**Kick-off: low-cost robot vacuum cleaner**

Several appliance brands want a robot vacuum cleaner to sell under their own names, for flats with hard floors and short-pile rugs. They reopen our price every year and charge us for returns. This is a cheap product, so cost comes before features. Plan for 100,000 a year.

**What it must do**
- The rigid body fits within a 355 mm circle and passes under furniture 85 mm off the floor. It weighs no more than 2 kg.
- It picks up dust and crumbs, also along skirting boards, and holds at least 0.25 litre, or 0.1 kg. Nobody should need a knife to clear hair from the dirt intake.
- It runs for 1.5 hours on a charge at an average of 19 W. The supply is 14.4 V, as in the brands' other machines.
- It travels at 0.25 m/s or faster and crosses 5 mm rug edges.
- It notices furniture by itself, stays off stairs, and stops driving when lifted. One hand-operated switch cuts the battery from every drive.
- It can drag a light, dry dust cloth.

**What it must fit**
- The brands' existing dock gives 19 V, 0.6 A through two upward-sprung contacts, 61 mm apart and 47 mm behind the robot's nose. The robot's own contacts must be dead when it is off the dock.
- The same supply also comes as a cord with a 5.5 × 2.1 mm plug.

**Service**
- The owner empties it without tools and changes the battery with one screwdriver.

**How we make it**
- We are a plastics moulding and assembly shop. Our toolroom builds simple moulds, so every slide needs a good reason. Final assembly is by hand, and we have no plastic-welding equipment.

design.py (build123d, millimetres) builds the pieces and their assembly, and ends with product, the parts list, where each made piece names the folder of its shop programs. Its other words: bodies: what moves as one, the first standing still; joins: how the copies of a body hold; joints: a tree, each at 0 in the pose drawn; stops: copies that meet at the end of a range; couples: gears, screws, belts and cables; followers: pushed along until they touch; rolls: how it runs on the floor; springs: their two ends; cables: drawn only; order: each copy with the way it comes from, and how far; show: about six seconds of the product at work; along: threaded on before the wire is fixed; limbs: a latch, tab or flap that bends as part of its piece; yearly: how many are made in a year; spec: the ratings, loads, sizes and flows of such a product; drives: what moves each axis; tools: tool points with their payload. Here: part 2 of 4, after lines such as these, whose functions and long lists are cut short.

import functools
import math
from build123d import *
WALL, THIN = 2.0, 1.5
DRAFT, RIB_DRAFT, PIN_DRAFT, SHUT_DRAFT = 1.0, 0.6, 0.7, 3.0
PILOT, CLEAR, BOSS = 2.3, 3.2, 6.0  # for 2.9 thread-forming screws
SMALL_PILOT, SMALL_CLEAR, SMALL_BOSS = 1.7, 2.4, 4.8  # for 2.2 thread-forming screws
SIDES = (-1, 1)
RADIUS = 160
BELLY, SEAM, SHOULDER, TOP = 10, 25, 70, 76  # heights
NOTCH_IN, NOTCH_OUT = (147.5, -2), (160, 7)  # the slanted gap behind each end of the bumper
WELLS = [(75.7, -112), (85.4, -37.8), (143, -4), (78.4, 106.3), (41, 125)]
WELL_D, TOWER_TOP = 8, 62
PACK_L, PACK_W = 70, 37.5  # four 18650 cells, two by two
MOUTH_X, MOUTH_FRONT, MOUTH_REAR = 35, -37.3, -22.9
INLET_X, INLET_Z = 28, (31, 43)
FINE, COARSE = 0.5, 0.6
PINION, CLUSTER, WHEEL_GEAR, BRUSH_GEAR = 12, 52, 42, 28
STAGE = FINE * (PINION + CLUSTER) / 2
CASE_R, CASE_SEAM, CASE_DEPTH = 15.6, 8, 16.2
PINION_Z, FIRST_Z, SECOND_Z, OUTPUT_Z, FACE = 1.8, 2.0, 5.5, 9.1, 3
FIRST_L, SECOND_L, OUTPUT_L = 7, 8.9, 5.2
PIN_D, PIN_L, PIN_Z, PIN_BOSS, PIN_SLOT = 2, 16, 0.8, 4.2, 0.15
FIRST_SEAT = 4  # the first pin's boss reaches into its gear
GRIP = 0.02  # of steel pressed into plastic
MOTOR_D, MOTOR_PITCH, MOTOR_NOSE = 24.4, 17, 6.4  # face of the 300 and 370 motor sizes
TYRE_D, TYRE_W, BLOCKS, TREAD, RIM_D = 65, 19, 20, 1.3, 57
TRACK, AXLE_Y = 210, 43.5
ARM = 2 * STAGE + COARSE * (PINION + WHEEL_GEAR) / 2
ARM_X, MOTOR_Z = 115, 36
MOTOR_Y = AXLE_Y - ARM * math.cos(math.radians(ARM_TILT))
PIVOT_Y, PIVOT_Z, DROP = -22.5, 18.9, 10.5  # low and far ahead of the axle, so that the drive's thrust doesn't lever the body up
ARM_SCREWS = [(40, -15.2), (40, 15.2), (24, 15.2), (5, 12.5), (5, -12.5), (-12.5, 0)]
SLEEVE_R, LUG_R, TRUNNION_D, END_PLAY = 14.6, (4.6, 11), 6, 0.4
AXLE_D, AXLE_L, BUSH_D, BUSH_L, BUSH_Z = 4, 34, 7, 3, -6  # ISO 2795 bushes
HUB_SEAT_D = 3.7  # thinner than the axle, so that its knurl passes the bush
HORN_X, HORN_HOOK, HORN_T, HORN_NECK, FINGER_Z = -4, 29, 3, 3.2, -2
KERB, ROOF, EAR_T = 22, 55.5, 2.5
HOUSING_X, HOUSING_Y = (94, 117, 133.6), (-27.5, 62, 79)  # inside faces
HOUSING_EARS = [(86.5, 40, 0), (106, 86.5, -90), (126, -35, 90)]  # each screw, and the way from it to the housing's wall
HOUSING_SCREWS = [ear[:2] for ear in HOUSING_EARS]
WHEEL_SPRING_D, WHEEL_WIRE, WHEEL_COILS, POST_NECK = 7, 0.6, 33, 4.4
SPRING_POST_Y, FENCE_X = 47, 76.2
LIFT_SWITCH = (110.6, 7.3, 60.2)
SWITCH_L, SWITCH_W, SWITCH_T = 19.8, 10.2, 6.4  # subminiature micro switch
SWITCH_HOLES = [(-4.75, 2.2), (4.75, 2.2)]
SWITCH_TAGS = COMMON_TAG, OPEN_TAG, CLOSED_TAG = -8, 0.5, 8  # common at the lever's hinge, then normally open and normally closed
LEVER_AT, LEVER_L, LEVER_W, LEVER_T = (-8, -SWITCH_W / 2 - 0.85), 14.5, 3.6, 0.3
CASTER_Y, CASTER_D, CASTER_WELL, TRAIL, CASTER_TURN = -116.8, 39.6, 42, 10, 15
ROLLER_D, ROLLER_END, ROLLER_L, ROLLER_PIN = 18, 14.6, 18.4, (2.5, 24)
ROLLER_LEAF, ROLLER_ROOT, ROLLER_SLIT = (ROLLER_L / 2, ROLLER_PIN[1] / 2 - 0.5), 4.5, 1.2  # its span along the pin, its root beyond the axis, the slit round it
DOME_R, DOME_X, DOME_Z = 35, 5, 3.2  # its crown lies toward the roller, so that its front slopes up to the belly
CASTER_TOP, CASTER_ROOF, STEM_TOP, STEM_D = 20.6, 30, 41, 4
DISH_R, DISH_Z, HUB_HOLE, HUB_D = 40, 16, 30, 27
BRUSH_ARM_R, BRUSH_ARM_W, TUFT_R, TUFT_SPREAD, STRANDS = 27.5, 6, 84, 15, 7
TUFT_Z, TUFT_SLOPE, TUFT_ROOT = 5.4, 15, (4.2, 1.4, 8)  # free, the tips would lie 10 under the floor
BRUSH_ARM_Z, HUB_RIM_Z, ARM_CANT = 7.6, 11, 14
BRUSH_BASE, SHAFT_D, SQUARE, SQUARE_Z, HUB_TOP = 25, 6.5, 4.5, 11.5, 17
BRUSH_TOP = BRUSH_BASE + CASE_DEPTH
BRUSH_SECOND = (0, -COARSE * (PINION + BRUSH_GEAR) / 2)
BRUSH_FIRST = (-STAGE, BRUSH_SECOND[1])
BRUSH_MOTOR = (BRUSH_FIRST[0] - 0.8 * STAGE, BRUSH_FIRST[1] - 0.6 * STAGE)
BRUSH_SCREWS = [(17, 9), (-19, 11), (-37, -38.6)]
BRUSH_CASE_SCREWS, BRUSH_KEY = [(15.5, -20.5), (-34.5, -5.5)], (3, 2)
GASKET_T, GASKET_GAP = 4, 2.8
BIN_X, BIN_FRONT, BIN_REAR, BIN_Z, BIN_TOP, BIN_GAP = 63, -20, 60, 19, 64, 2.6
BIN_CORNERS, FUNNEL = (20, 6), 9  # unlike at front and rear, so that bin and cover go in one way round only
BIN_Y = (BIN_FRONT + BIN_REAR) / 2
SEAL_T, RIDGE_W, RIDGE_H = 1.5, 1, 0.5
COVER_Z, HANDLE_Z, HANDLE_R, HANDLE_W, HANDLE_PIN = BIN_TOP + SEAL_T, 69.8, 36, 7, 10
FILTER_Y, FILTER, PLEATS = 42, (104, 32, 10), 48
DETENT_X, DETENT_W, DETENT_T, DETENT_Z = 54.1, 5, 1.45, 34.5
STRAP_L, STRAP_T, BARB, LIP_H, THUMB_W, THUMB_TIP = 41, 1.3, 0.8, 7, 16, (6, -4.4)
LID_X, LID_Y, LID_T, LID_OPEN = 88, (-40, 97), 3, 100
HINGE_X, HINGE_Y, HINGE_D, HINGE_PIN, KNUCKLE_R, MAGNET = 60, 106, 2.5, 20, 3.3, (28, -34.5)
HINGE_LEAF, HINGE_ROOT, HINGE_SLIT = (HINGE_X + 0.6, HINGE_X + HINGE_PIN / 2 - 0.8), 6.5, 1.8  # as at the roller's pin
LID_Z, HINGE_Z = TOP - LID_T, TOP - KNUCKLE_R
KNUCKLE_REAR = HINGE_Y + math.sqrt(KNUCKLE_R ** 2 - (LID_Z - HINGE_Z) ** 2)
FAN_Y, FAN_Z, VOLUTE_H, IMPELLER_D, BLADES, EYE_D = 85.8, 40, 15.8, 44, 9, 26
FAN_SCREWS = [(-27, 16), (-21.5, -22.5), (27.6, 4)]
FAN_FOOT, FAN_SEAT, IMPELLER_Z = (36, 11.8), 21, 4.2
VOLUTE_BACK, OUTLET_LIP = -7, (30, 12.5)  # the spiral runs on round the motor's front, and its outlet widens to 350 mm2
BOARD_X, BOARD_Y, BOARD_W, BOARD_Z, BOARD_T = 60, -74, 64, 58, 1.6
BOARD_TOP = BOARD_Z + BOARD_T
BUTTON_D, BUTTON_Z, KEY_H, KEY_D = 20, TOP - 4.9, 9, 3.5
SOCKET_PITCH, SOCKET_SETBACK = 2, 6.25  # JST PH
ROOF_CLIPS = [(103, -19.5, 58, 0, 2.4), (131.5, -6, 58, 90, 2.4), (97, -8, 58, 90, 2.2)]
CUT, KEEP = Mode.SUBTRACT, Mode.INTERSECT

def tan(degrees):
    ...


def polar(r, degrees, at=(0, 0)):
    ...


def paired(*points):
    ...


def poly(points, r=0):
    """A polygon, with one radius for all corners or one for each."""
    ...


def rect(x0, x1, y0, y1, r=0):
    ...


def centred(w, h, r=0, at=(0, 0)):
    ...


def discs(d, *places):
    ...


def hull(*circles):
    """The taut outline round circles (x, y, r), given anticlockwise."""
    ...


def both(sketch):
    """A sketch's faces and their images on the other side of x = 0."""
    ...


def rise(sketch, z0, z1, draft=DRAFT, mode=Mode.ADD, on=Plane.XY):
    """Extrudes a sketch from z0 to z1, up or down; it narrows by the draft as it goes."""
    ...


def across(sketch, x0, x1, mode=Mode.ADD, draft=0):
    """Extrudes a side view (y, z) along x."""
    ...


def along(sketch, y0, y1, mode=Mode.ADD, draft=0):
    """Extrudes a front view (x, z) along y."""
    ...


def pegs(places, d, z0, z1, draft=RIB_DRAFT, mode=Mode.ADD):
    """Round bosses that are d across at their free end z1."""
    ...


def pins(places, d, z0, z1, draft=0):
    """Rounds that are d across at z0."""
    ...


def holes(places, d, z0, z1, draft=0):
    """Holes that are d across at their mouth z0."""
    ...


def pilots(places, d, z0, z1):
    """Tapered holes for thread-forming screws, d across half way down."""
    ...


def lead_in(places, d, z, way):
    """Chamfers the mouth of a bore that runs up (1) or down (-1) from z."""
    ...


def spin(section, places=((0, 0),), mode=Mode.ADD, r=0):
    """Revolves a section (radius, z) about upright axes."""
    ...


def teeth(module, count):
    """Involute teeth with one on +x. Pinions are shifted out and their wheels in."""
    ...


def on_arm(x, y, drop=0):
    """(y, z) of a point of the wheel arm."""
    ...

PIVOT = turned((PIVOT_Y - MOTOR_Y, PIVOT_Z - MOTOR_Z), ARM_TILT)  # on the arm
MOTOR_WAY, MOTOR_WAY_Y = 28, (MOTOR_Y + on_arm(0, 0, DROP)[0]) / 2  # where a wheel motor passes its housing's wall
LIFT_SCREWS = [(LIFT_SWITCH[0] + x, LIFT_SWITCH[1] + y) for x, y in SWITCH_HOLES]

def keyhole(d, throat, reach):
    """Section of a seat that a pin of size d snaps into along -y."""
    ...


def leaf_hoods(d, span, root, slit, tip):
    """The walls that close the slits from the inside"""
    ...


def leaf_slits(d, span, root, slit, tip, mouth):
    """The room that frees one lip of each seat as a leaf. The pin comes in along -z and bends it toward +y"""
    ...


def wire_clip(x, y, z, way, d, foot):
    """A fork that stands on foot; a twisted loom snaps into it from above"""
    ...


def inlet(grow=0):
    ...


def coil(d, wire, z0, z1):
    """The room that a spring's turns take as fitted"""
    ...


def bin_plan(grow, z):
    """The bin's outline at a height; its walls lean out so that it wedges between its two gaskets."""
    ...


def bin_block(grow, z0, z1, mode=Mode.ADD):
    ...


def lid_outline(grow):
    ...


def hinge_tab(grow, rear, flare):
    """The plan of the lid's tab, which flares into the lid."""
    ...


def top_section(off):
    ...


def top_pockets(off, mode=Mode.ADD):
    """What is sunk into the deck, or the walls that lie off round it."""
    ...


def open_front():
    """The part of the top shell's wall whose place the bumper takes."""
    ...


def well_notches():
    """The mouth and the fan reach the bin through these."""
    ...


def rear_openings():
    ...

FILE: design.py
@functools.cache
def make_top_shell():
    a, b = Vector(NOTCH_IN), Vector(NOTCH_OUT)
    way, back = (b - a).normalized(), Vector(0, 0, 1).cross(b - a).normalized()
    pin_axis = Plane((0, HINGE_Y, HINGE_Z))
    with BuildPart() as room:
        spin(top_section(WALL))
        returns = (a + way * 4.5 - back * 4, b + way * 2 - back * 4, b + way * 2 + back * 2.6, a + way * 4.5 + back * 2.6)
        rise(both(poly([(q.X, q.Y) for q in returns])), SHOULDER, SEAM - 3, RIB_DRAFT, CUT)
    with BuildPart() as wedges:  # they rise out of the well's walls and steer the bin to its seat
        high = 26
        rise([centred(10, 2, at=at).face() for at in paired((BIN_X + 4, BIN_Y - 16), (BIN_X + 4, BIN_Y + 28))], BIN_Z, BIN_Z + high, RIB_DRAFT)
        rise([centred(2, 10, at=at).face() for at in paired((MOUTH_X + 5, BIN_FRONT - 4), (BIN_X - 15, BIN_REAR + 4))], BIN_Z, BIN_Z + high, RIB_DRAFT)
        rise(bin_plan(0.15 + high * tan(FUNNEL), BIN_Z), BIN_Z + high, BIN_Z, FUNNEL, CUT)
    with BuildPart() as pockets:
        top_pockets(0)
        add(wedges.part, mode=CUT)
    with BuildPart() as p:
        spin(top_section(0))
        add([room.part, open_front()], mode=CUT)
        with BuildPart():
            top_pockets(WALL)
            rise(both(rect(HINGE_X, HINGE_X + HINGE_PIN / 2 + WALL, HINGE_Y - 3.4, HINGE_Y + 3.4)), TOP - 1, HINGE_Z - 3.4)  # seats of the lid's pins
            add(pin_axis * leaf_hoods(HINGE_D, HINGE_LEAF, HINGE_ROOT, HINGE_SLIT, KNUCKLE_R - 1))
            pegs(paired(*WELLS), BOSS - 0.4, TOP - 1.6, TOWER_TOP)
            pegs([(0, BOARD_Y)], BUTTON_D + 4, TOP - 1, TOP - 3.2)
        with BuildPart(mode=CUT):
            add(pockets.part)
            well_notches()
            pins(paired(*WELLS), PILOT + 0.1, TOWER_TOP, TOP - WALL - 0.2, PIN_DRAFT)
            pins([(0, BOARD_Y)], BUTTON_D + 1.1, TOP + 0.1, TOP - 3.3, DRAFT)
            pins([MAGNET], 6.1, LID_Z - 2, LID_Z - 5.6)
            pins([(0, BIN_Y)], 10, BIN_Z + 0.1, BIN_Z - 0.6, 30)  # clears the stub of the bin's sprue
            across(Pos(HINGE_Y, HINGE_Z) * keyhole(HINGE_D + 0.04, HINGE_D - 0.4, KNUCKLE_R + 0.1), -HINGE_X - HINGE_PIN / 2 - 0.2, HINGE_X + HINGE_PIN / 2 + 0.2)
            add(pin_axis * leaf_slits(HINGE_D, HINGE_LEAF, HINGE_ROOT, HINGE_SLIT, KNUCKLE_R, KNUCKLE_R + 0.1))
            along(rear_openings(), RADIUS - 18, RADIUS + 1)
    return p.part


@functools.cache
def make_lid():
    with BuildPart() as knuckle:  # flat at the rear, where the mould parts, and cored between its ends
        across(discs(2 * KNUCKLE_R, (HINGE_Y, HINGE_Z)), -HINGE_X, HINGE_X)
        across(poly([(HINGE_Y - 6, LID_Z), polar(KNUCKLE_R, 210, (HINGE_Y, HINGE_Z)), (HINGE_Y, LID_Z)]), -HINGE_X, HINGE_X)
        rise(rect(-RADIUS, RADIUS, KNUCKLE_REAR, RADIUS), 0, TOP, 0, CUT)
        rise(rect(-HINGE_X + HINGE_PIN, HINGE_X - HINGE_PIN, LID_Y[1], HINGE_Y + 1.2, 2), HINGE_Z - KNUCKLE_R, LID_Z, DRAFT, CUT)
    with BuildPart() as p:
        rise(lid_outline(0), LID_Z, TOP, DRAFT)
        rise(hinge_tab(0, HINGE_Y, 3), LID_Z, TOP, 0)
        add(knuckle.part)
        for s in SIDES:
            across(discs(HINGE_D + 0.2, (HINGE_Y, HINGE_Z)), s * HINGE_X, s * (HINGE_X - HINGE_PIN / 2 - 0.2), CUT)
        pegs([MAGNET], 8.4, LID_Z, LID_Z - 2.5)
        holes([MAGNET], 6.1, LID_Z - 2.5, LID_Z + 0.6)
    return p.part


@functools.cache
def make_start_button():
    """A cap that rides on the key, 0.5 clear of the shell all round; its flange only keeps it from falling out"""
    r, key = BUTTON_D / 2, BOARD_TOP + KEY_H
    with BuildPart() as p:
        spin([(0, TOP - THIN), (r - 1.6, TOP - THIN), (r - 1.5, BUTTON_Z), (r + 1.6, BUTTON_Z), (r + 1.6, BUTTON_Z + 1.2), (r, BUTTON_Z + 1.2), (r - 0.1, TOP), (0, TOP)],
             r=[0] * 6 + [0.6, 0])
        pegs([(0, 0)], KEY_D + 2.1, TOP - THIN, key - 4)
        holes([(0, 0)], KEY_D - GRIP, key - 4, key)
        holes([(0, 0)], KEY_D - 0.7, key, TOP - THIN, RIB_DRAFT)
    return p.part


# ---- Dust bin
HOOK_X = BIN_X + (BIN_TOP - BIN_Z) * tan(SHUT_DRAFT) + WALL  # the edge of the bin's rim


def outlet(grow=0):
    return discs(EYE_D + 2 + 2 * grow, (0, FAN_Z))


def detent_windows():
    """The mould reaches the detents' noses through the bin's floor, under the foot of the filter frame."""
    with BuildPart() as p:
        rise(both(centred(DETENT_W + 2.2, 3.6, at=(DETENT_X, FILTER_Y - 0.1))), BIN_Z - 1, DETENT_Z, SHUT_DRAFT)
        across(poly([(FILTER_Y - 5, BIN_Z - 2), (FILTER_Y - 0.36, BIN_Z - 2), (FILTER_Y - 0.14, DETENT_Z - 1.2), (FILTER_Y + 0.7, DETENT_Z), (FILTER_Y - 5, DETENT_Z + 1)]),
               -BIN_X, BIN_X, CUT)
    return p.part


@functools.cache
def make_dust_bin():
    with BuildPart() as room:
        bin_block(-THIN, BIN_Z + THIN, BIN_TOP + 1)
        with BuildPart(mode=CUT):  # guides of the filter frame
            for y in (FILTER_Y - 1.1, FILTER_Y + WALL + 1.1):
                rise(both(rect(BIN_X - 8, BIN_X + 5, y - 0.95, y + 0.95)), BIN_Z, BIN_TOP - 4, 0.55)
            bin_block(-THIN - 2.6, BIN_Z - 1, BIN_TOP, CUT)
        w, h, t = FILTER  # two ribs keep the pleated filter in its frame against the suction
        rise(both(rect(w / 2 - 1.7, w / 2 + 0.1, FILTER_Y + WALL + t + 0.1, BIN_REAR + 5)), BIN_Z, BIN_TOP - 8, 0.55, CUT)
    with BuildPart() as detents:  # two leaves hold the filter frame down with 5 N, and stand in the way of one that is turned round
        rise(both(centred(DETENT_W, 8, at=(DETENT_X, FILTER_Y))), BIN_Z + 1, DETENT_Z + 2, RIB_DRAFT)
        leaf = [(-0.2 - DETENT_T, BIN_Z), (-0.3, BIN_Z), (-0.1, DETENT_Z - 1.2), (0.75, DETENT_Z), (-0.3, DETENT_Z + 2), (0.05 - DETENT_T, DETENT_Z + 2)]
        across(poly([(FILTER_Y + y, z) for y, z in leaf]), -BIN_X, BIN_X, KEEP)
    with BuildPart() as p:
        rise(bin_plan(-THIN + 0.3 + RIDGE_W, BIN_TOP), BIN_TOP, BIN_TOP + RIDGE_H, 10)  # only this ridge squeezes the seal
        rise(bin_plan(-THIN + 0.3, BIN_TOP), BIN_TOP, BIN_TOP + RIDGE_H, 0, CUT)
        bin_block(0, BIN_Z + 1, BIN_TOP)
        rise(bin_plan(0, BIN_Z + 1), BIN_Z + 1, BIN_Z, 45)
        rise(bin_plan(WALL, BIN_TOP), BIN_TOP, BIN_TOP - THIN, 0)
        add(room.part, mode=CUT)
        add(detent_windows(), mode=CUT)
        add(detents.part)
        along(inlet(), BIN_FRONT - 4, BIN_FRONT + 3, CUT)
        along(outlet(), BIN_REAR + 4, BIN_REAR - 3, CUT)
    return p.part


def thumb_plan():
    """The room of the two tabs that open the cover."""
    rise(both(centred(12, THUMB_W + 0.6, at=(HOOK_X + 4, BIN_Y))), COVER_Z + THIN, BIN_TOP - 9, SHUT_DRAFT)


def strap_slots(mode=Mode.ADD):
    rise(both(rect(HOOK_X - BARB - 0.3, HOOK_X + 0.25, BIN_Y - STRAP_L / 2, BIN_Y + STRAP_L / 2)), COVER_Z + THIN, BIN_TOP - THIN, RIB_DRAFT, mode)


@functools.cache
def make_bin_cover():
    top, catch = COVER_Z + THIN, BIN_TOP - THIN
    with BuildPart() as lip:
        rise(bin_plan(-THIN - 0.2, BIN_TOP), COVER_Z, COVER_Z - LIP_H, SHUT_DRAFT + 1)
        rise(bin_plan(-THIN - 1.8, BIN_TOP), COVER_Z - LIP_H - 0.1, COVER_Z + 0.1, RIB_DRAFT, CUT)
        rise(rect(-BIN_X - 5, BIN_X + 5, FILTER_Y - 2.5, FILTER_Y + WALL + 2.5), BIN_Z, TOP, 0, CUT)
    with BuildPart() as hooks:  # each barb runs out into a tab for the thumb
        thumb_plan()
        hook = [(0.2 + STRAP_T, top - catch), (1, top - catch), (1, 0), (-BARB, 0), (-BARB, -0.6), (0.5, -3), (THUMB_TIP[0] - 0.8, THUMB_TIP[1] - 1.2), THUMB_TIP, (0.5 + STRAP_T, -1.6)]
        along(both(poly([(HOOK_X + x, catch + z) for x, z in hook])), BIN_Y - THUMB_W, BIN_Y + THUMB_W, KEEP)
    with BuildPart() as p:
        rise(bin_plan(WALL, BIN_TOP), COVER_Z, top, 0)
        add(lip.part)
        # At each side a barb hangs in the middle of a strap, which bows out with 7 N; the slot behind the strap lets the mould out.
        ends = BIN_Y - STRAP_L / 2 - 3.5, BIN_Y + STRAP_L / 2 + 3.5
        rise(both(rect(HOOK_X - 4, HOOK_X + 0.2 + STRAP_T, *ends)), COVER_Z, top, 0)
        rise(both(rect(HOOK_X + 0.15, HOOK_X + 0.2 + STRAP_T, *ends)), COVER_Z, catch, RIB_DRAFT)
        strap_slots(CUT)
        add(hooks.part)
        for s in SIDES:  # lugs of the handle
            lug = poly([(BIN_Y - 3.2, top), (BIN_Y + 3.2, top), (BIN_Y + 2.4, HANDLE_Z + 2.4), (BIN_Y - 2.4, HANDLE_Z + 2.4)], [0, 0, 2, 2])
            across(lug, s * (HANDLE_R + 2.3), s * (HANDLE_R + 6.1))
        across(discs(PIN_D - GRIP, (BIN_Y, HANDLE_Z)), -BIN_X, BIN_X, CUT)
        rise([centred(16, 2, 0.5, (0, BIN_Y + s * HANDLE_R)).face() for s in SIDES], top, HANDLE_Z - 1.6, 0)  # the handle lies on one of these
    return p.part


@functools.cache
def make_bin_handle():
    with BuildPart() as p:
        spin(rect(HANDLE_R + 2 - HANDLE_W, HANDLE_R + 2, -1.6, 1.6, 1))
        rise(rect(-50, 50, 0, 50), -5, 5, 0, CUT)
        for s in SIDES:
            across(discs(4.8), s * (HANDLE_R + 1.9 - HANDLE_W), s * (HANDLE_R + 2.1))
        across(discs(PIN_D + 0.15), -50, 50, CUT)
    return p.part


@functools.cache
def make_bin_seal():
    with BuildPart() as p:
        rise(bin_plan(WALL - 0.2, BIN_TOP), 0, SEAL_T, 0)
        rise(bin_plan(-THIN + 0.1, BIN_TOP), 0, SEAL_T, 0, CUT)
        rise(rect(-BIN_X - 1.5, BIN_X + 1.5, FILTER_Y - 1, FILTER_Y + WALL + 1), 0, SEAL_T, 0)
    return p.part


@functools.cache
def make_bin_flap():
    with BuildPart() as p:
        rise(rect(-INLET_X - 2.5, INLET_X + 2.5, -9, 15, 1.5), 0, 0.3, 0)
    return p.part


@functools.cache
def make_mouth_gasket():
    with BuildPart() as p:
        rise(centred(2 * INLET_X + 6.4, INLET_Z[1] - INLET_Z[0] + 6.4, 4), 0, GASKET_T, 0)
        rise(centred(2 * INLET_X, INLET_Z[1] - INLET_Z[0], 2), 0, GASKET_T, 0, CUT)
    return p.part


def washer(bore, d, t):
    with BuildPart() as p:
        pins([(0, 0)], d, 0, t)
        holes([(0, 0)], bore, 0, t)
    return p.part


@functools.cache
def make_fan_gasket():
    return washer(EYE_D + 2, EYE_D + 12, GASKET_T)


FILTER_Z = (BIN_Z + THIN + BIN_TOP) / 2


@functools.cache
def make_filter_frame():
    """Holds the mesh in front and the pleated filter behind"""
    w, h, t = FILTER
    half, foot = BIN_TOP - FILTER_Z, BIN_X - THIN - 0.15
    head = foot + 2 * half * tan(SHUT_DRAFT)
    with BuildPart() as p:
        rise(poly([(-foot, -half), (foot, -half), (head, half), (-head, half)]), 0, WALL, 0)
        rise(rect(-head, head, half, half + RIDGE_H), 0, RIDGE_W, 0)
        rise(rect(-12, 12, h / 2 + 2.2, h / 2 + 3.8, 0.5), WALL, WALL + 5, DRAFT)  # to pull it out by
        rise(both(centred(DETENT_W + 1.8, 4.2, at=(DETENT_X, DETENT_Z - FILTER_Z + 0.7))), WALL, WALL - 0.9, 45, CUT)
        rise(centred(w + 3.2, h + 3.2, 2), 0, -t + 1, RIB_DRAFT)
        rise(centred(w + 0.1, h + 0.1, 0.5), -t + 1, 0, RIB_DRAFT, CUT)
        panes = [centred(w / 2 - 4, h / 2 - 3, 1, (a * (w / 4 - 1), b * (h / 4 - 0.5))).face() for a in SIDES for b in SIDES]
        rise(panes, 0, WALL, 0, CUT)
    return p.part


# ---- Fan. Its pieces have z forward, from the motor's face.
def motor_seat(z0, z1):
    holes([(0, 0)], MOTOR_NOSE + 0.1, z0, z1)
    holes([(0, s * MOTOR_PITCH / 2) for s in SIDES], 2.7, z0, z1)


def scroll(grow, mouth):
    """The spiral that widens clockwise from its tongue to the outlet on top."""
    r = lambda a: IMPELLER_D / 2 + 1.5 + 5.5 * (45 - a) / 315 + grow
    with BuildSketch() as s:
        with BuildLine():
            wall = Line((mouth, r(-270)), (0, r(-270)))
            for a in (-165, -60, 45 - 7 * grow):
                wall = TangentArc(wall @ 1, polar(r(a), a), tangent=wall % 1)
            lip = lambda x: (x, OUTLET_LIP[1] + (OUTLET_LIP[0] - x) * tan(20) - grow / math.cos(math.radians(20)))
            Polyline(wall @ 1, *([lip((wall @ 1).X)] if not grow else []), lip(mouth), (mouth, r(-270)))
        make_face()
    return s.sketch


@functools.cache
def volute_block():
    with BuildPart() as p:
        rise(scroll(THIN, OUTLET_LIP[0]), VOLUTE_H, VOLUTE_BACK, 0)
        draft(p.faces().filter_by(Axis.Z, reverse=True), Plane.XY.offset(VOLUTE_H), -RIB_DRAFT)
    return p.part


@functools.cache
def make_fan_volute():
    with BuildPart() as p:
        add(volute_block())
        pegs(FAN_SCREWS, SMALL_BOSS, VOLUTE_H, VOLUTE_H - 8)
        for x, y in FAN_SCREWS:
            rise(Rot(0, 0, math.degrees(math.atan2(y, x))) * rect(20, math.hypot(x, y), -1, 1), VOLUTE_H, VOLUTE_H - 7.5, RIB_DRAFT)
        rise(both(rect(12, FAN_FOOT[0] + 4.5, FAN_SEAT - FAN_Z, FAN_SEAT - FAN_Z + WALL + 0.07)), VOLUTE_H, 2 * FAN_FOOT[1] - VOLUTE_H, 0.55)
        rise(scroll(0, OUTLET_LIP[0] + 3), VOLUTE_H, VOLUTE_BACK + THIN, RIB_DRAFT, CUT)
        pegs([(0, 0)], MOTOR_D + 0.4 + 2 * THIN, VOLUTE_BACK + THIN, THIN, DRAFT)  # a cup round the motor's front
        pegs([(0, 0)], MOTOR_D + 0.4, VOLUTE_BACK, 0, DRAFT, CUT)
        motor_seat(0, THIN)
        pilots(FAN_SCREWS, SMALL_PILOT, VOLUTE_H, VOLUTE_H - 8)
        along(both(discs(CLEAR, FAN_FOOT)), FAN_SEAT - FAN_Z - 1, FAN_SEAT - FAN_Z + 3, CUT)
    return p.part


def bin_wall_y(rear, z):
    return (BIN_REAR if rear else BIN_FRONT) + (1 if rear else -1) * (z - BIN_Z) * tan(SHUT_DRAFT)


SPIGOT_Z = FAN_Y - bin_wall_y(True, FAN_Z) - GASKET_GAP


@functools.cache
def make_fan_cover():
    """Its flat back is the impeller's shroud; its spigot is cored from the front and ends parallel to the bin's wall"""
    with BuildPart() as groove:
        pins([(0, 0)], EYE_D + 9.4, SPIGOT_Z + 2, VOLUTE_H + THIN, DRAFT)
        pegs([(0, 0)], EYE_D + 4.6, VOLUTE_H + THIN, SPIGOT_Z + 2, DRAFT, CUT)
    with BuildPart() as p:
        pegs([(0, 0)], EYE_D + 12.4, VOLUTE_H + THIN, SPIGOT_Z + 2, DRAFT)
        split(bisect_by=Plane((0, 0, SPIGOT_Z), x_dir=(1, 0, 0), z_dir=(0, tan(SHUT_DRAFT), 1)), keep=Keep.BOTTOM)
        rise(scroll(THIN, OUTLET_LIP[0]), VOLUTE_H, VOLUTE_H + THIN, 0)
        for x, y in FAN_SCREWS:
            rise(hull((x, y, 2.9), (0.7 * x, 0.7 * y, 3)), VOLUTE_H, VOLUTE_H + THIN, 0)
        add(groove.part, mode=CUT)
        holes([(0, 0)], EYE_D + 0.3, SPIGOT_Z + 2, VOLUTE_H, DRAFT)
        rise(both(centred(THIN, EYE_D + 0.4, at=(4.5, 0))), VOLUTE_H, VOLUTE_H + 3.5, DRAFT)  # keep a finger out while the bin is away
        holes(FAN_SCREWS, SMALL_CLEAR, VOLUTE_H, VOLUTE_H + THIN)
    return p.part


@functools.cache
def make_impeller():
    """Backward-curved blades, at about 20 degrees to the tangent at both ends"""
    back, top, inner, outer = IMPELLER_Z, VOLUTE_H - 0.7, EYE_D / 2 - 1, IMPELLER_D / 2 - 0.9
    line = [polar(inner * (outer / inner) ** f, f * math.degrees(math.log(outer / inner) / tan(22))) for f in (0, 0.5, 1)]
    with BuildSketch() as blade:
        SlotArc(Edge.make_three_point_arc(*line), 1.3)
    with BuildPart() as p:
        pins([(0, 0)], IMPELLER_D, back, back + 1.3, 2)
        rise([(Rot(0, 0, k * 360 / BLADES) * blade.sketch).face() for k in range(BLADES)], back + 1.3, top, DRAFT)
        pegs([(0, 0)], 5, back, back + 7.5, 4)
        holes([(0, 0)], PIN_D - GRIP, back, back + 7.5)
    return p.part


# ---- Gears. Each has z along its axis, from its back face.
@functools.cache
def make_motor_pinion():
    with BuildPart() as p:
        rise([teeth(FINE, PINION)], 0, FACE + 0.4, 0)
        holes([(0, 0)], PIN_D - GRIP, 0, FACE + 0.4)
    return p.part


def cluster(module, length, hollow=0):
    with BuildPart() as p:
        rise([teeth(FINE, CLUSTER)], 0, FACE, 0)
        rise([teeth(module, PINION)], FACE, length, 0)
        spin(rect(5, 10.6, FACE - 1, FACE + 1), mode=CUT)
        holes([(0, 0)], PIN_D + 0.12, 0, length)
        if hollow:
            holes([(0, 0)], PIN_BOSS + 0.4, 0, hollow)
        lead_in([(0, 0)], PIN_D, hollow, 1)
    return p.part


@functools.cache
def make_first_gear():
    return cluster(FINE, FIRST_L, FIRST_SEAT + 0.1 - FIRST_Z)


@functools.cache
def make_second_gear():
    return cluster(COARSE, SECOND_L)


@functools.cache
def make_axle_gear():
    with BuildPart() as p:
        rise([teeth(COARSE, WHEEL_GEAR)], 0, OUTPUT_L, 0)
        spin([(0, 4), (4.2, 4), (4.3, 2.2), (9.6, 2.2), (9.7, OUTPUT_L), (0, OUTPUT_L)], mode=CUT)
        holes([(0, 0)], AXLE_D - 0.1, 0, OUTPUT_L)
        lead_in([(0, 0)], AXLE_D - 0.1, 0, 1)
    return p.part


@functools.cache
def make_brush_gear():
    """The gear with its shaft, whose square end drives the brush."""
    top = BRUSH_TOP - OUTPUT_Z
    shoulder, end = top - HUB_TOP, top - SQUARE_Z
    with BuildPart() as p:
        rise([teeth(COARSE, BRUSH_GEAR)], 0, OUTPUT_L, 0)
        pins([(0, 0)], SHAFT_D + 2.5, OUTPUT_L, CASE_DEPTH - THIN - OUTPUT_Z)
        pegs([(0, 0)], SHAFT_D - 0.18, OUTPUT_L, shoulder, 0.52)
        rise(centred(SQUARE, SQUARE, 0.6), shoulder, end, 0.52)
        spin([(0, 0), (6, 0), (5.9, 2.8), (1.6, 2.8), (1.4, shoulder - 1.5), (0, shoulder - 1.5)], mode=CUT)
        holes([(0, 0)], SMALL_PILOT, end, shoulder - 2)
    return p.part


# ---- Wheel arm. Its pieces have x from the motor to the axle and z outboard, from the motor's face.
GEAR_PINS = [(STAGE, 0), (2 * STAGE, 0)]
PIN_SEATS = (FIRST_SEAT, SECOND_Z - 0.1)


def pin_holes(first, second):
    """A slot and a round hole for the free ends of two gear pins that lie along x."""
    return [hull(*((first[0] + s * PIN_SLOT, first[1], PIN_D / 2 + 0.02) for s in SIDES)).face(), discs(PIN_D + 0.04, second).face()]


def arm_outline(off):
    return hull((0, 0, CASE_R - off), (ARM, 0, CASE_R - off))


def pivot_lug(back, floor):
    """The hollow lug that reaches forward and down to the pivot, from the seam to one half's back"""
    outline = lambda off: hull((*PIVOT, LUG_R[0] - off), (0, 0, LUG_R[1] - off))
    with BuildPart() as pocket:
        rise(outline(THIN), CASE_SEAM, floor)
        pegs([(0, 0)], 2 * CASE_R, floor, CASE_SEAM, mode=CUT)
    with BuildPart() as p:
        rise(outline(0), CASE_SEAM, back)
        add(pocket.part, mode=CUT)
    return p.part


def handed(part, side, plane=Plane.XY):
    with BuildPart() as p:
        add(part)
        if side < 0:
            mirror(about=plane, mode=Mode.REPLACE)
    return p.part


@functools.cache
def gear_case():
    shoulder, end = HOUSING_X[0] + END_PLAY - ARM_X, HOUSING_X[0] - WALL - END_PLAY - ARM_X
    with BuildPart() as room:
        rise(arm_outline(THIN), CASE_SEAM, THIN, mode=Mode.ADD)
        pegs(ARM_SCREWS, SMALL_BOSS - 0.2, THIN, CASE_SEAM, mode=CUT)
        for at, z in zip(GEAR_PINS, PIN_SEATS):
            pegs([at], PIN_BOSS, THIN, z, mode=CUT)
    with BuildPart() as p:
        rise(arm_outline(0), CASE_SEAM, 0)
        add(pivot_lug(0, THIN))
        pegs(ARM_SCREWS, SMALL_BOSS, CASE_SEAM, 0)
        rise(rect(HORN_X - 2.4, HORN_X, CASE_R - 2.6, HORN_HOOK - 1.6, 0.5), CASE_SEAM, FINGER_Z, RIB_DRAFT)  # presses the lift switch
        spin([(MOTOR_D / 2 + 0.1, 0), (MOTOR_D / 2 + 0.3, shoulder + 0.2), (SLEEVE_R - 0.2, shoulder + 0.2), (SLEEVE_R, 0)])
        pegs([PIVOT], TRUNNION_D + 2.2, 0, shoulder)
        pegs([PIVOT], TRUNNION_D - 0.06, shoulder, end)
        rise(Rot(0, 0, math.degrees(math.atan2(PIVOT[1], PIVOT[0]))) * rect(SLEEVE_R - 1, math.hypot(*PIVOT), -0.95, 0.95), 0, shoulder + 0.6, 0.55)
        pegs([(ARM, 0)], BUSH_D + 3, 0, BUSH_Z)
        add(room.part, mode=CUT)
        rise(Pos(ARM, 0) * poly([(-1.2, -3.9), (4, -3.9), (4, 3.9), (-1.2, 3.9)], [0, 3.8, 3.8, 0]), THIN, OUTPUT_Z - 0.15, RIB_DRAFT)  # takes the axle's thrust
        motor_seat(0, THIN)
        holes([PIVOT], TRUNNION_D - 0.8, THIN, shoulder + WALL, RIB_DRAFT)
        holes([PIVOT], TRUNNION_D - 3.6, shoulder + WALL, end + THIN, RIB_DRAFT)
        for at, z in zip(GEAR_PINS, PIN_SEATS):
            holes([at], PIN_D - GRIP, z, PIN_Z)
            lead_in([at], PIN_D - 0.1, z, -1)
        holes([(ARM, 0)], BUSH_D - 0.08, BUSH_Z, BUSH_Z + BUSH_L)
        lead_in([(ARM, 0)], BUSH_D - 0.08, BUSH_Z, 1)
        holes([(ARM, 0)], AXLE_D + 1.2, OUTPUT_Z, BUSH_Z, DRAFT)
        pilots(ARM_SCREWS, SMALL_PILOT, CASE_SEAM, THIN)
    return p.part

@functools.cache
def gear_cover():
    inner, bush = CASE_DEPTH - THIN, CASE_DEPTH - BUSH_L
    shoulder, end = HOUSING_X[2] - END_PLAY - ARM_X, HOUSING_X[2] + WALL - ARM_X
    neck, head = HORN_X - HORN_NECK, HORN_X - HORN_NECK - 1.6
    horn = [(HORN_X, CASE_R - 3), (HORN_X, HORN_HOOK + 4), (head, HORN_HOOK + 4), (head, HORN_HOOK + 1.7), (neck, HORN_HOOK + 1.5),
            (neck, HORN_HOOK - 0.6), (head, HORN_HOOK - 1.4), (HORN_X - 7.5, CASE_R - 7)]
    with BuildPart() as room:
        rise(arm_outline(THIN), CASE_SEAM, inner)
        pegs(ARM_SCREWS, 6.5, inner, CASE_SEAM, mode=CUT)
        pegs(GEAR_PINS[:1], PIN_BOSS, inner, FIRST_Z + FIRST_L + 0.2, mode=CUT)
        pegs([(ARM, 0)], BUSH_D + 3, inner, bush, mode=CUT)
    with BuildPart() as p:
        rise(arm_outline(0), CASE_SEAM, CASE_DEPTH)
        add(pivot_lug(CASE_DEPTH, inner))
        pegs(ARM_SCREWS, 6.6, CASE_SEAM, CASE_DEPTH)
        rise(poly(horn), CASE_SEAM, CASE_SEAM + HORN_T, 0)
        pegs([PIVOT], TRUNNION_D + 2.2, CASE_DEPTH, shoulder)
        pegs([PIVOT], TRUNNION_D - 0.06, shoulder, end)
        pegs([(ARM, 0)], BUSH_D + 3, CASE_DEPTH, CASE_DEPTH + 1.2)
        pegs(GEAR_PINS, 4.6, CASE_DEPTH, PIN_Z + PIN_L + 1.1)
        add(room.part, mode=CUT)
        holes([PIVOT], TRUNNION_D - 3.4, inner, end - THIN, DRAFT)
        rise(pin_holes(*GEAR_PINS), CASE_SEAM, PIN_Z + PIN_L + 0.2, 0, CUT)
        holes([(ARM, 0)], BUSH_D - 0.08, bush, CASE_DEPTH)
        for at, d, z in ((GEAR_PINS[0], PIN_D, FIRST_Z + FIRST_L + 0.2), (GEAR_PINS[1], PIN_D, inner), ((ARM, 0), BUSH_D - 0.08, bush)):
            lead_in([at], d, z, 1)
        holes([(ARM, 0)], AXLE_D + 0.8, bush, CASE_DEPTH + 2)
        holes(ARM_SCREWS, 4.7, CASE_DEPTH, CASE_SEAM + THIN, RIB_DRAFT)
        holes(ARM_SCREWS, SMALL_CLEAR, CASE_SEAM, CASE_SEAM + THIN)
    return p.part


def make_left_gear_case():
    return handed(gear_case(), -1)


def make_right_gear_case():
    return handed(gear_case(), 1)


def make_left_gear_cover():
    return handed(gear_cover(), -1)


def make_right_gear_cover():
    return handed(gear_cover(), 1)


def axle_section():
    r, seat, step = (AXLE_D - 0.02) / 2, HUB_SEAT_D / 2, BUSH_Z - 1 - AXLE_Z
    return [(0, 0), (seat - 0.4, 0), (seat, 0.4), (seat, step), (r, step + 0.3), (r, AXLE_L - 0.4), (r - 0.4, AXLE_L), (0, AXLE_L)]


@functools.cache
def make_wheel_axle():
    """Knurled for the hub and the gear"""
    with BuildPart() as p:
        spin(axle_section())
    return p.part


@functools.cache
def make_axle_seal():
    return washer(AXLE_D, BUSH_D + 3.4, 1)


HUB_Z = TRACK / 2 - ARM_X  # the wheel's middle plane, on the arm
AXLE_Z = CASE_DEPTH - AXLE_L


@functools.cache
def make_wheel_hub():
    r, w, boss = RIM_D / 2, TYRE_W / 2, BUSH_Z - 1 - HUB_Z
    with BuildPart() as p:
        spin([(0, -w), (r - 0.15, -w), (r, -1.5), (r + 0.5, -1.4), (r + 0.5, 1.4), (r, 1.5), (r - 0.15, w), (r - 1.7, w), (r - 1.9, -w + THIN),
              (4.6, -w + THIN), (4.45, boss), (0, boss)])
        rise([(Rot(0, 0, k * 60) * rect(4, r - 1, -0.6, 0.6)).face() for k in range(6)], -w + 1, boss - 3, RIB_DRAFT)
        holes([(0, 0)], HUB_SEAT_D - 2 * GRIP, boss, AXLE_Z - HUB_Z)
        lead_in([(0, 0)], HUB_SEAT_D - 0.1, boss, -1)
    return p.part


@functools.cache
def make_tyre():
    """Two staggered rows of blocks."""
    r, w, bore, pitch = TYRE_D / 2, TYRE_W / 2, RIM_D / 2 - 0.65, 360 / BLOCKS
    gap = poly([polar(r - TREAD, -pitch * 0.235), polar(r + 2, -pitch * 0.26), polar(r + 2, pitch * 0.26), polar(r - TREAD, pitch * 0.235)])
    with BuildPart() as p:
        half = [(bore + 0.5, 1.4), (bore, 1.5), (bore + 0.09, w), (r - 1.9, w), (r - 0.15, w - 1)]
        spin([(r, 0), *half[::-1], *((a, -b) for a, b in half)])
        for s in SIDES:
            rise([(Rot(0, 0, (k + (s > 0) / 2) * pitch) * gap).face() for k in range(BLOCKS)], s * (w + 0.1), 0, RIB_DRAFT, CUT)
    return p.part


# ---- Wheel housing
@functools.cache
def housing_block(off):
    """The right housing as one solid (off = WALL), or its room (off = 0)."""
    (x0, x1, x2), (y0, y1, y2) = HOUSING_X, HOUSING_Y
    foot = KERB if off else KERB - 1
    with BuildPart() as hood:
        rise(rect(x0 - off, x1 + off, AXLE_Y - 40, y2 + off), foot, TOP)
        across(hull(*((AXLE_Y + 1, z, TYRE_D / 2 + 2.5 + off) for z in (TYRE_D / 2, 0))), x0 - 5, x2, KEEP)
    with BuildPart() as p:
        rise(rect(x0 - off, x2 + off, y0 - off, y1 + off), foot, TOP)
        across(rect(y0 - off - 0.2, y1 + off + 0.2, -20, ROOF - WALL + off, 6 + off), x0 - 5, x2 + 5, KEEP)
        add(hood.part)
    return p.part


# The spring's hooks bear on the front corners of the horn's neck and on the back of the post's; its length runs from wire to wire.
HOOK_R = WHEEL_SPRING_D / 2 - WHEEL_WIRE
NOTCH_Y, SPRING_Z = on_arm(HORN_X - HORN_NECK, HORN_HOOK)
SPRING_X, SPRING_Y = ARM_X + CASE_SEAM + HORN_T / 2, NOTCH_Y + math.sqrt(HOOK_R ** 2 - (HORN_T / 2) ** 2) - HOOK_R - WHEEL_WIRE / 2
WHEEL_SPRING_L = SPRING_POST_Y + (POST_NECK + WHEEL_WIRE) / 2 - SPRING_Y


@functools.cache
def wheel_housing():
    stop_y, stop_z = on_arm(ARM - 2.5, CASE_R)  # over the axle, so that a blow on the wheel goes past the trunnions
    (y0, z0), (y1, z1) = on_arm(HORN_X, 0, DROP), on_arm(HORN_X, HORN_HOOK, DROP)
    slot_end = y0 + (y1 - y0) * (ROOF - z0) / (z1 - z0)  # the horn meets it when the wheel hangs out
    with BuildPart() as ear:  # with a gusset on each side of its screw
        rise([rect(-2, 7, s * 4.4 - 0.8, s * 4.4 + 0.8).face() for s in SIDES], KERB, KERB + 13, RIB_DRAFT)
        along(poly([(-2, KERB), (8, KERB), (8, KERB + 16), (-2, KERB + EAR_T)]), -6, 6, KEEP)
        rise(rect(-4.2, 7, -5.2, 5.2, [2, 0, 0, 2]), KERB, KERB + EAR_T, 0)
    with BuildPart() as p:
        add([housing_block(WALL), *(Pos(x, y) * Rot(0, 0, way) * ear.part for x, y, way in HOUSING_EARS)])
        pegs(LIFT_SCREWS, SMALL_BOSS, ROOF - 1, LIFT_SWITCH[2] - SWITCH_T / 2)
        pegs([(SPRING_X, SPRING_POST_Y)], BOSS, ROOF - 1, SPRING_Z - 0.5)
        pegs([(SPRING_X, SPRING_POST_Y)], POST_NECK, SPRING_Z - 0.5, SPRING_Z + 0.5)  # the spring's hook lies round this neck
        add([wire_clip(*clip, ROOF - 1) for clip in ROOF_CLIPS])
        add(housing_block(0), mode=CUT)
        rise(rect(HOUSING_X[1] + 1, HOUSING_X[2], stop_y - 0.06, stop_y + WALL), ROOF - 1, stop_z, RIB_DRAFT)  # upper stop of the arm
        across(hull((MOTOR_WAY_Y, MOTOR_Z, MOTOR_WAY / 2), (MOTOR_WAY_Y, 0, MOTOR_WAY / 2 + 1.9)), HOUSING_X[0] - 3, HOUSING_X[0] + 1.5, CUT)
        rise(rect(ARM_X + FINGER_Z - 0.8, SPRING_X + HORN_T / 2 + 0.8, MOTOR_Y - 10.5, slot_end), ROOF - WALL - 0.5, ROOF + 0.1, 0, CUT)
        holes(HOUSING_SCREWS, CLEAR, KERB, KERB + EAR_T)
        holes(LIFT_SCREWS, SMALL_PILOT, ROOF - WALL - 1, TOP)
        pilots([(SPRING_X, SPRING_POST_Y)], PILOT, SPRING_Z + 0.5, ROOF - WALL - 1)
    return p.part


def make_left_wheel_housing():
    return handed(wheel_housing(), -1, Plane.YZ)


def make_right_wheel_housing():
    return handed(wheel_housing(), 1, Plane.YZ)


@functools.cache
def make_wheel_spring():
    """Drawn to the middle of each hook's wire"""
    r = HOOK_R + WHEEL_WIRE / 2
    with BuildPart() as p:
        coil(WHEEL_SPRING_D, WHEEL_WIRE, 2 * r - WHEEL_WIRE / 2, WHEEL_SPRING_L - 2 * r + WHEEL_WIRE / 2)
        for z, way in ((r, 1), (WHEEL_SPRING_L - r, -1)):
            hook = Plane((0, 0, z), x_dir=(0, 0, way), z_dir=(0, -way, 0))
            revolve(hook * (Plane.XZ * discs(WHEEL_WIRE, (r, 0))).face(), Axis(hook.origin, hook.z_dir), 270)
            across(centred(WHEEL_WIRE, WHEEL_WIRE, at=(0, z + way * (r + 0.1))), -0.1, r)
        rise(discs(WHEEL_SPRING_D + 1), 0, WHEEL_SPRING_L, 0, KEEP)
    return p.part


# ---- Side brushes. Their pieces have their origin on the floor under the brush.
def brush_case_outline(off):
    return hull((0, 0, 12.5 - off), (*BRUSH_FIRST, CASE_R - off), (*BRUSH_MOTOR, 14 - off), (*BRUSH_SECOND, CASE_R - off))


def brush_ears(z0, z1):
    for x, y in BRUSH_SCREWS:
        rise(hull((x, y, 3.8), ((x + BRUSH_FIRST[0]) / 2, (y + BRUSH_FIRST[1]) / 2, 5)), z0, z1, 0)


@functools.cache
def brush_case():
    seam, inner = BRUSH_BASE + THIN, BRUSH_TOP - THIN
    with BuildPart() as room:
        rise(brush_case_outline(THIN), seam, inner)
        for at, z in zip((BRUSH_FIRST, BRUSH_SECOND), PIN_SEATS):
            pegs([at], PIN_BOSS, inner, BRUSH_TOP - z, mode=CUT)
    with BuildPart() as p:
        rise(brush_case_outline(0), seam, BRUSH_TOP)
        brush_ears(seam, seam + WALL)
        pegs(BRUSH_CASE_SCREWS, SMALL_BOSS, seam, seam + 7.5)
        add(room.part, mode=CUT)
        holes([BRUSH_MOTOR], MOTOR_NOSE + 0.1, inner, BRUSH_TOP)
        holes(BRUSH_MOTOR_SCREWS, 2.7, inner, BRUSH_TOP)
        for at, z in zip((BRUSH_FIRST, BRUSH_SECOND), PIN_SEATS):
            holes([at], PIN_D - GRIP, BRUSH_TOP - z, BRUSH_TOP - PIN_Z)
            lead_in([at], PIN_D - 0.1, BRUSH_TOP - z, 1)
        pilots(BRUSH_CASE_SCREWS, SMALL_PILOT, seam, seam + 6)
        holes(BRUSH_SCREWS, CLEAR, seam, seam + WALL)
    return p.part


BRUSH_MOTOR_TURN = math.degrees(math.atan2(BRUSH_FIRST[1] - BRUSH_MOTOR[1], BRUSH_FIRST[0] - BRUSH_MOTOR[0]))
BRUSH_MOTOR_SCREWS = [polar(s * MOTOR_PITCH / 2, BRUSH_MOTOR_TURN + 90, BRUSH_MOTOR) for s in SIDES]


@functools.cache
def brush_base():
    seam = BRUSH_BASE + THIN
    with BuildPart() as p:
        rise(brush_case_outline(THIN + 0.1), seam, seam + 1.2, 10)  # a lip finds the case
        rise(brush_case_outline(THIN + 1.2), seam, seam + 1.2, 0, CUT)
        pins([(0, 0)], HUB_HOLE - 0.5, BRUSH_BASE, BRUSH_BASE - BRUSH_KEY[1], 10)  # a ring and a key find the chassis's collar
        rise(rect(-BRUSH_KEY[0] / 2, BRUSH_KEY[0] / 2, 0, HUB_HOLE / 2 + 1.4), BRUSH_BASE, BRUSH_BASE - BRUSH_KEY[1], 10)
        holes([(0, 0)], HUB_HOLE - 3.2, BRUSH_BASE, BRUSH_BASE - BRUSH_KEY[1])
        rise(brush_case_outline(0), BRUSH_BASE, seam, 0)
        pins([(0, 0)], HUB_HOLE + 3.6, BRUSH_BASE, seam)
        pins(BRUSH_CASE_SCREWS, SMALL_BOSS + 0.6, BRUSH_BASE, seam)
        brush_ears(BRUSH_BASE, seam)
        pegs([(0, 0)], SHAFT_D + 3.6, BRUSH_BASE, HUB_TOP + 1)
        pegs([BRUSH_FIRST, BRUSH_SECOND], 4.4, BRUSH_BASE, BRUSH_TOP - PIN_Z - PIN_L - 1.1)
        pegs([BRUSH_FIRST], PIN_BOSS, seam, BRUSH_TOP - FIRST_Z - FIRST_L - 0.2)
        holes([(0, 0)], SHAFT_D + 0.16, seam, HUB_TOP, 0.52)
        rise(pin_holes(BRUSH_FIRST, BRUSH_SECOND), BRUSH_TOP, BRUSH_TOP - PIN_Z - PIN_L - 0.2, 0, CUT)
        for at, d, z in ((BRUSH_FIRST, PIN_D, BRUSH_TOP - FIRST_Z - FIRST_L - 0.2), (BRUSH_SECOND, PIN_D, seam), ((0, 0), SHAFT_D + 0.1, seam)):
            lead_in([at], d, z, -1)
        holes(BRUSH_SCREWS, CLEAR, BRUSH_BASE, seam)
        holes(BRUSH_CASE_SCREWS, SMALL_CLEAR, BRUSH_BASE, seam)
    return p.part


def make_left_brush_case():
    return handed(brush_case(), -1, Plane.YZ)


def make_right_brush_case():
    return handed(brush_case(), 1, Plane.YZ)


def make_left_brush_base():
    return handed(brush_base(), -1, Plane.YZ)


def make_right_brush_base():
    return handed(brush_base(), 1, Plane.YZ)


@functools.cache
def make_brush_seal():
    return washer(SHAFT_D, SHAFT_D + 6.2, 1)


def tuft_place(k):
    """The mouth of an arm's socket, with x along the tuft."""
    return Rot(0, 0, 120 * k) * Pos(BRUSH_ARM_R, 0, TUFT_Z) * Rot(0, TUFT_SLOPE, 0)


@functools.cache
def tuft_socket():
    with BuildPart() as p:
        across(centred(*TUFT_ROOT[:2], 0.3), -TUFT_ROOT[2], 1)
    return p.part


@functools.cache
def make_brush_hub():
    """A dome with three arms."""
    r, crown = HUB_D / 2, 6.8
    with BuildSketch() as section:
        with BuildLine():
            dome = TangentArc((3.6, crown), (r, HUB_RIM_Z), tangent=(1, 0.08))
            inside = TangentArc((5.6, crown + 2.1), (r - 1.9, HUB_RIM_Z + 0.9), tangent=(1, 0.2))
            Polyline(dome @ 1, (r - 0.15, HUB_TOP - 0.4), (r - 1.7, HUB_TOP - 0.4), inside @ 1)
            Polyline(inside @ 0, (5.4, HUB_TOP), (0, HUB_TOP), (0, SQUARE_Z - THIN), (3.5, SQUARE_Z - THIN), dome @ 0)
        make_face()
    with BuildPart() as arms:
        for k in range(3):
            turn = Rot(0, 0, 120 * k)
            rise(turn * rect(5, BRUSH_ARM_R + 0.15, -BRUSH_ARM_W / 2 - 0.1, BRUSH_ARM_W / 2 + 0.1), HUB_RIM_Z, 2, SHUT_DRAFT - 1)
            rise(rect(0, r + 4, -5, 5), 0, -5, 0, CUT, Plane(turn * Pos(r / 2 + 1, 0, crown + 0.6) * Rot(0, 21, 0) * Rot(-ARM_CANT, 0, 0) * Pos(-4, 0)))  # it runs askew into the dome
        spin([(5, crown + 1), (5, crown - 2), (r - 2, 4.8), (BRUSH_ARM_R + 2, 3.1), (BRUSH_ARM_R + 2, BRUSH_ARM_Z), (BRUSH_ARM_R - 1, BRUSH_ARM_Z),
              (r, HUB_RIM_Z), (r - 1.5, HUB_RIM_Z)], mode=KEEP)
    with BuildPart() as p:
        spin(section.sketch)
        add(arms.part)
        rise(centred(SQUARE + 0.12, SQUARE + 0.12, 0.5), HUB_TOP, SQUARE_Z, 0.52, CUT)
        holes([(0, 0)], SMALL_CLEAR, 0, SQUARE_Z)
        add([tuft_place(k) * tuft_socket() for k in range(3)], mode=CUT)
    return p.part


# ---- Caster. Its pieces have x along the trail.
ROLLER_Z = ROLLER_D / 2


@functools.cache
def make_caster_body():
    r, w, cheek = CASTER_D / 2, ROLLER_L / 2 + 0.4, ROLLER_Z - 4.4
    recess = cheek + 1.2
    pin_axis = Plane((TRAIL, 0, ROLLER_Z), x_dir=(0, -1, 0), z_dir=(0, 0, -1))  # the leaves stand ahead of the pin, which bears up and back

    def cup(off, top):
        with BuildPart() as c:
            pegs([(0, 0)], CASTER_D - 2 * off - 0.2, top, 0, DRAFT)
            with Locations((DOME_X, 0, DOME_Z + DOME_R)):
                Sphere(DOME_R - off, rotation=(0, 90, 0), mode=KEEP)
        return c.part

    def pocket(off):
        with BuildSketch() as s:
            with BuildLine():
                nose = ThreePointArc((1.9 - off, w + off), (0.2 - off, 0), (1.9 - off, -w - off))
                Polyline(nose @ 1, (r + 3, -w - off), (r + 3, w + off), nose @ 0)
            make_face()
        return s.sketch

    with BuildPart() as room:
        add(cup(THIN, CASTER_TOP + 1))
        rise(pocket(THIN), 0, CASTER_TOP + 2, RIB_DRAFT, CUT)
        rise(rect(TRAIL - 2.8, TRAIL + 2.8, -r, r), 0, ROLLER_Z + 3, RIB_DRAFT, CUT)
        add(pin_axis * leaf_hoods(ROLLER_PIN[0], ROLLER_LEAF, ROLLER_ROOT, ROLLER_SLIT, ROLLER_Z - cheek), mode=CUT)
    with BuildPart() as p:
        add(cup(0, CASTER_TOP))
        pins([(TRAIL - 0.5, s * (w - 1.2)) for s in SIDES], 12.4, ROLLER_Z, cheek, 3)  # flat cheeks round the pin's ends
        add(room.part, mode=CUT)
        pegs([(0, 0)], 7.2, DOME_Z + THIN, CASTER_ROOF - 1)
        rise(pocket(0), 0, CASTER_TOP - THIN, RIB_DRAFT, CUT)
        seat = Pos(TRAIL, ROLLER_Z) * Rot(0, 0, 180) * keyhole(ROLLER_PIN[0] + 0.04, ROLLER_PIN[0] - 0.4, 4.5)
        along(seat, -ROLLER_PIN[1] / 2 - 0.2, ROLLER_PIN[1] / 2 + 0.2, CUT)
        rise(centred(5, ROLLER_PIN[1] + 1.4, 1, (TRAIL, 0)), cheek - 0.1, recess, 20, CUT)
        add(pin_axis * leaf_slits(ROLLER_PIN[0], ROLLER_LEAF, ROLLER_ROOT, ROLLER_SLIT, ROLLER_Z - recess, ROLLER_Z - cheek + 0.1), mode=CUT)
        holes([(0, 0)], STEM_D - 0.1, CASTER_ROOF, CASTER_TOP)
        lead_in([(0, 0)], STEM_D - 0.1, CASTER_ROOF - 1, -1)
    return p.part


@functools.cache
def make_caster_roller():
    """A barrel."""
    w, bore = ROLLER_L / 2, ROLLER_PIN[0] / 2 + 0.08
    with BuildSketch() as section:
        with BuildLine():
            barrel = ThreePointArc((ROLLER_END / 2, -w + 0.3), (ROLLER_D / 2, 0), (ROLLER_END / 2, w - 0.3))
            end = [(ROLLER_END / 2 - 1.4, w - 0.3), (ROLLER_END / 2 - 1.55, 1), (3.05, 1), (2.9, w), (bore + 0.1, w)]
            Polyline(barrel @ 1, *end, (bore, 0), *((a, -b) for a, b in end[::-1]), barrel @ 0)
        make_face()
    with BuildPart() as p:
        spin(section.sketch)
    return p.part


STEM_GROOVE = (3.2, STEM_TOP + 0.2, STEM_TOP + 0.85)  # for a DIN 6799 clip


@functools.cache
def make_caster_stem():
    r, (groove, z0, z1), foot, top = STEM_D / 2, STEM_GROOVE, CASTER_TOP + 0.5, STEM_TOP + 3
    with BuildPart() as p:
        spin([(0, foot), (r - 0.4, foot), (r, foot + 0.4), (r, CASTER_ROOF - 1), (3.5, CASTER_ROOF - 1), (3.5, CASTER_ROOF), (r, CASTER_ROOF),
              (r, z0), (groove / 2, z0), (groove / 2, z1), (r, z1), (r, top - 0.4), (r - 0.4, top), (0, top)])
    return p.part


# ---- Bought parts
def cross_recess(z, span, depth):
    for w, h in ((span, span / 4), (span / 4, span)):
        rise(centred(w, h), z, z - depth, 8, CUT)


@functools.cache
def make_screw(d, length, head, high, point):
    """A pan-head screw."""
    with BuildPart() as p:
        spin([(0, -length), (d / 10 if point > 1 else d * 0.38, -length), (d / 2, point - length), (d / 2, 0), (head / 2, 0), (head / 2, high * 0.55),
              (head * 0.33, high), (0, high)])
        cross_recess(high, head * 0.52, high * 0.5)
    return p.part


@functools.cache
def make_scraper_screw():
    with BuildPart() as p:
        spin([(0, -6.5), (0.3, -6.5), (1, -5.3), (1, -0.8), (1.8, 0), (0, 0)])
        cross_recess(0, 2.2, 0.7)
    return p.part


@functools.cache
def make_pin(d, length):
    with BuildPart() as p:
        pins([(0, 0)], d, 0, length)
        chamfer(p.edges().filter_by(GeomType.CIRCLE), 0.2)
    return p.part


@functools.cache
def make_bush():
    return washer(AXLE_D + 0.03, BUSH_D, BUSH_L)


@functools.cache
def make_stem_clip():
    with BuildPart() as p:
        add(washer(STEM_GROOVE[0], 7, 0.6))
        rise(poly([(0, -1.35), (1, -1.35), (4, -1.6), (4, 1.6), (1, 1.35), (0, 1.35)]), 0, 0.6, 0, CUT)
    return p.part


@functools.cache
def make_motor(length, encoder=False):
    """The can, behind its face at z = 0"""
    with BuildPart() as p:
        spin([(0, -length - 1.2), (3.2, -length - 1.2), (3.2, -length), (MOTOR_D / 2, -length), (MOTOR_D / 2, 0), (MOTOR_NOSE / 2, 0), (MOTOR_NOSE / 2, THIN),
              (0, THIN)], r=[0, 0, 0, 0.5, 0.8, 0, 0, 0])
        rise(both(centred(0.5, 2, at=(9, 0))), -length, -length - 3, 0)  # the tag on +x is the plus: clockwise, seen from the shaft
        if encoder:  # a board with two Hall sensors beside the magnet
            rise(rect(-11, 11, -10, 15, 2), -length - 1.2, -length - 2.4, 0)
            rise([(Rot(0, 0, a) * centred(1.5, 4, at=(7.8, 0))).face() for a in (45, 135)], -length - 2.4, -length - 5.6, 0)
            rise(centred(14, 4, at=(0, 12.6)), -length - 2.4, -length - 7, 0)
        holes([(0, 0)], PIN_D + 0.06, THIN, -length - 3)
        holes([(0, s * MOTOR_PITCH / 2) for s in SIDES], 2.5, 0, -3.5)
    return p.part


@functools.cache
def make_rotor(length, seat, shaft, encoder=False):
    """Its straight knurl runs from seat to the lead-in"""
    furrow = poly([(PIN_D / 2 - 0.12, 0), (PIN_D / 2 + 0.05, -0.12), (PIN_D / 2 + 0.05, 0.12)])
    with BuildPart() as p:
        pins([(0, 0)], PIN_D, -length - 1, shaft - 0.3)
        pins([(0, 0)], PIN_D, shaft - 0.3, shaft, 30)
        rise([(Rot(0, 0, k * 36 + 18) * furrow).face() for k in range(10)], seat, shaft, 0, CUT)
        if encoder:
            pins([(0, 0)], PIN_D, -length - 1, -length - 3.2)
            pins([(0, 0)], 13, -length - 3.2, -length - 5.7)
    return p.part


@functools.cache
def make_micro_switch():
    with BuildPart() as p:
        Box(SWITCH_L, SWITCH_W, SWITCH_T)
        rise([centred(0.6, 3, at=(x, SWITCH_W / 2 + 1.5)).face() for x in SWITCH_TAGS], -1, 1, 0)
        holes(SWITCH_HOLES, SMALL_CLEAR, -SWITCH_T, SWITCH_T)
        for s in SIDES:  # ears of the lever
            rise(hull((*LEVER_AT, 1), (LEVER_AT[0], -SWITCH_W / 2 + 1, 1.5)), s * (LEVER_W / 2 + 0.1), s * SWITCH_T / 2, 0)
        holes([LEVER_AT], 1.06, -SWITCH_T, SWITCH_T)
    return p.part


@functools.cache
def make_switch_lever():
    with BuildPart() as p:
        rise(rect(0, LEVER_L, -LEVER_T / 2, LEVER_T / 2), -LEVER_W / 2, LEVER_W / 2, 0)
        pins([(0, 0)], 1, -SWITCH_T / 2, SWITCH_T / 2)
    return p.part


@functools.cache
def make_power_switch():
    """Its panel face is z = 0 and its bezel looks down."""
    with BuildPart() as p:
        rise(centred(15, 21, 0.8), 0, -2, 5)
        rise(centred(12.8, 19), 0, 11, 0)
        for s in SIDES:
            across(poly([(s * 9.5, 1.65), (s * 10.1, 1.65), (s * 9.5, 7)][::s]), -2.5, 2.5)
        rise([centred(4.8, 0.8, at=(0, y)).face() for y in (-3.5, 3.5)], 11, 17, 0)
        rise(centred(10.6, 16.6), -2, 5, 0, CUT)
    return p.part


@functools.cache
def make_power_rocker():
    with BuildPart() as p:
        across(poly([(-7.6, -2.1), (0, -2.6), (6.6, -5), (7.6, -1), (0, 3.5), (-7.2, 1.5)], [0.4, 10, 0.5, 0, 0, 0]), -5.2, 5.2)
    return p.part


@functools.cache
def make_start_key():
    """A 6 x 6 tactile switch"""
    with BuildPart() as p:
        rise(centred(6, 6), 0, 3.5, 0)
        holes([(0, 0)], KEY_D + 0.1, 3.5, 2)
    return p.part


@functools.cache
def make_key_plunger():
    with BuildPart() as p:
        pins([(0, 0)], KEY_D, 2.3, KEY_H)
    return p.part


@functools.cache
def make_battery():
    with BuildPart() as p:
        across(centred(PACK_W, PACK_W, 9), -PACK_L / 2, PACK_L / 2)
    return p.part


@functools.cache
def make_jack():
    with BuildPart() as p:
        spin([(0, -13), (3.25, -13), (3.25, -8), (4, -8), (4, 0), (5, 0), (5, 2), (2.85, 2), (2.85, -7), (1, -7), (1, 0), (0, 0)])
    return p.part


@functools.cache
def make_jack_nut():
    with BuildPart() as p:
        with BuildSketch():
            RegularPolygon(6.5, 6, major_radius=False)
            Circle(4, mode=CUT)
        extrude(amount=4)
    return p.part


@functools.cache
def make_socket(count):
    """A keyed header whose mouth faces +x, with its pin row on the origin"""
    w = count * SOCKET_PITCH + 1.9
    with BuildPart() as p:
        rise(rect(-1.35, SOCKET_SETBACK, -w / 2, w / 2), 0, 4.8, 0)
        across(rect(-w / 2 + 0.5, w / 2 - 0.5, 0.5, 4.3), 1.2, SOCKET_SETBACK, CUT)
        across(rect(-0.6, 0.6, 4, 5), 2, SOCKET_SETBACK, CUT)
    return p.part


@functools.cache
def make_plug(count):
    w = count * SOCKET_PITCH + 1.9
    with BuildPart() as p:
        across(rect(-w / 2 + 0.5 - GRIP, w / 2 - 0.5 + GRIP, 0.5, 4.3), 1.2, SOCKET_SETBACK)
        across(rect(-0.5, 0.5, 4, 4.8), 2.5, SOCKET_SETBACK)
        across(rect(-w / 2, w / 2, 0.2, 4.8), SOCKET_SETBACK, SOCKET_SETBACK + 1.8)
    return p.part
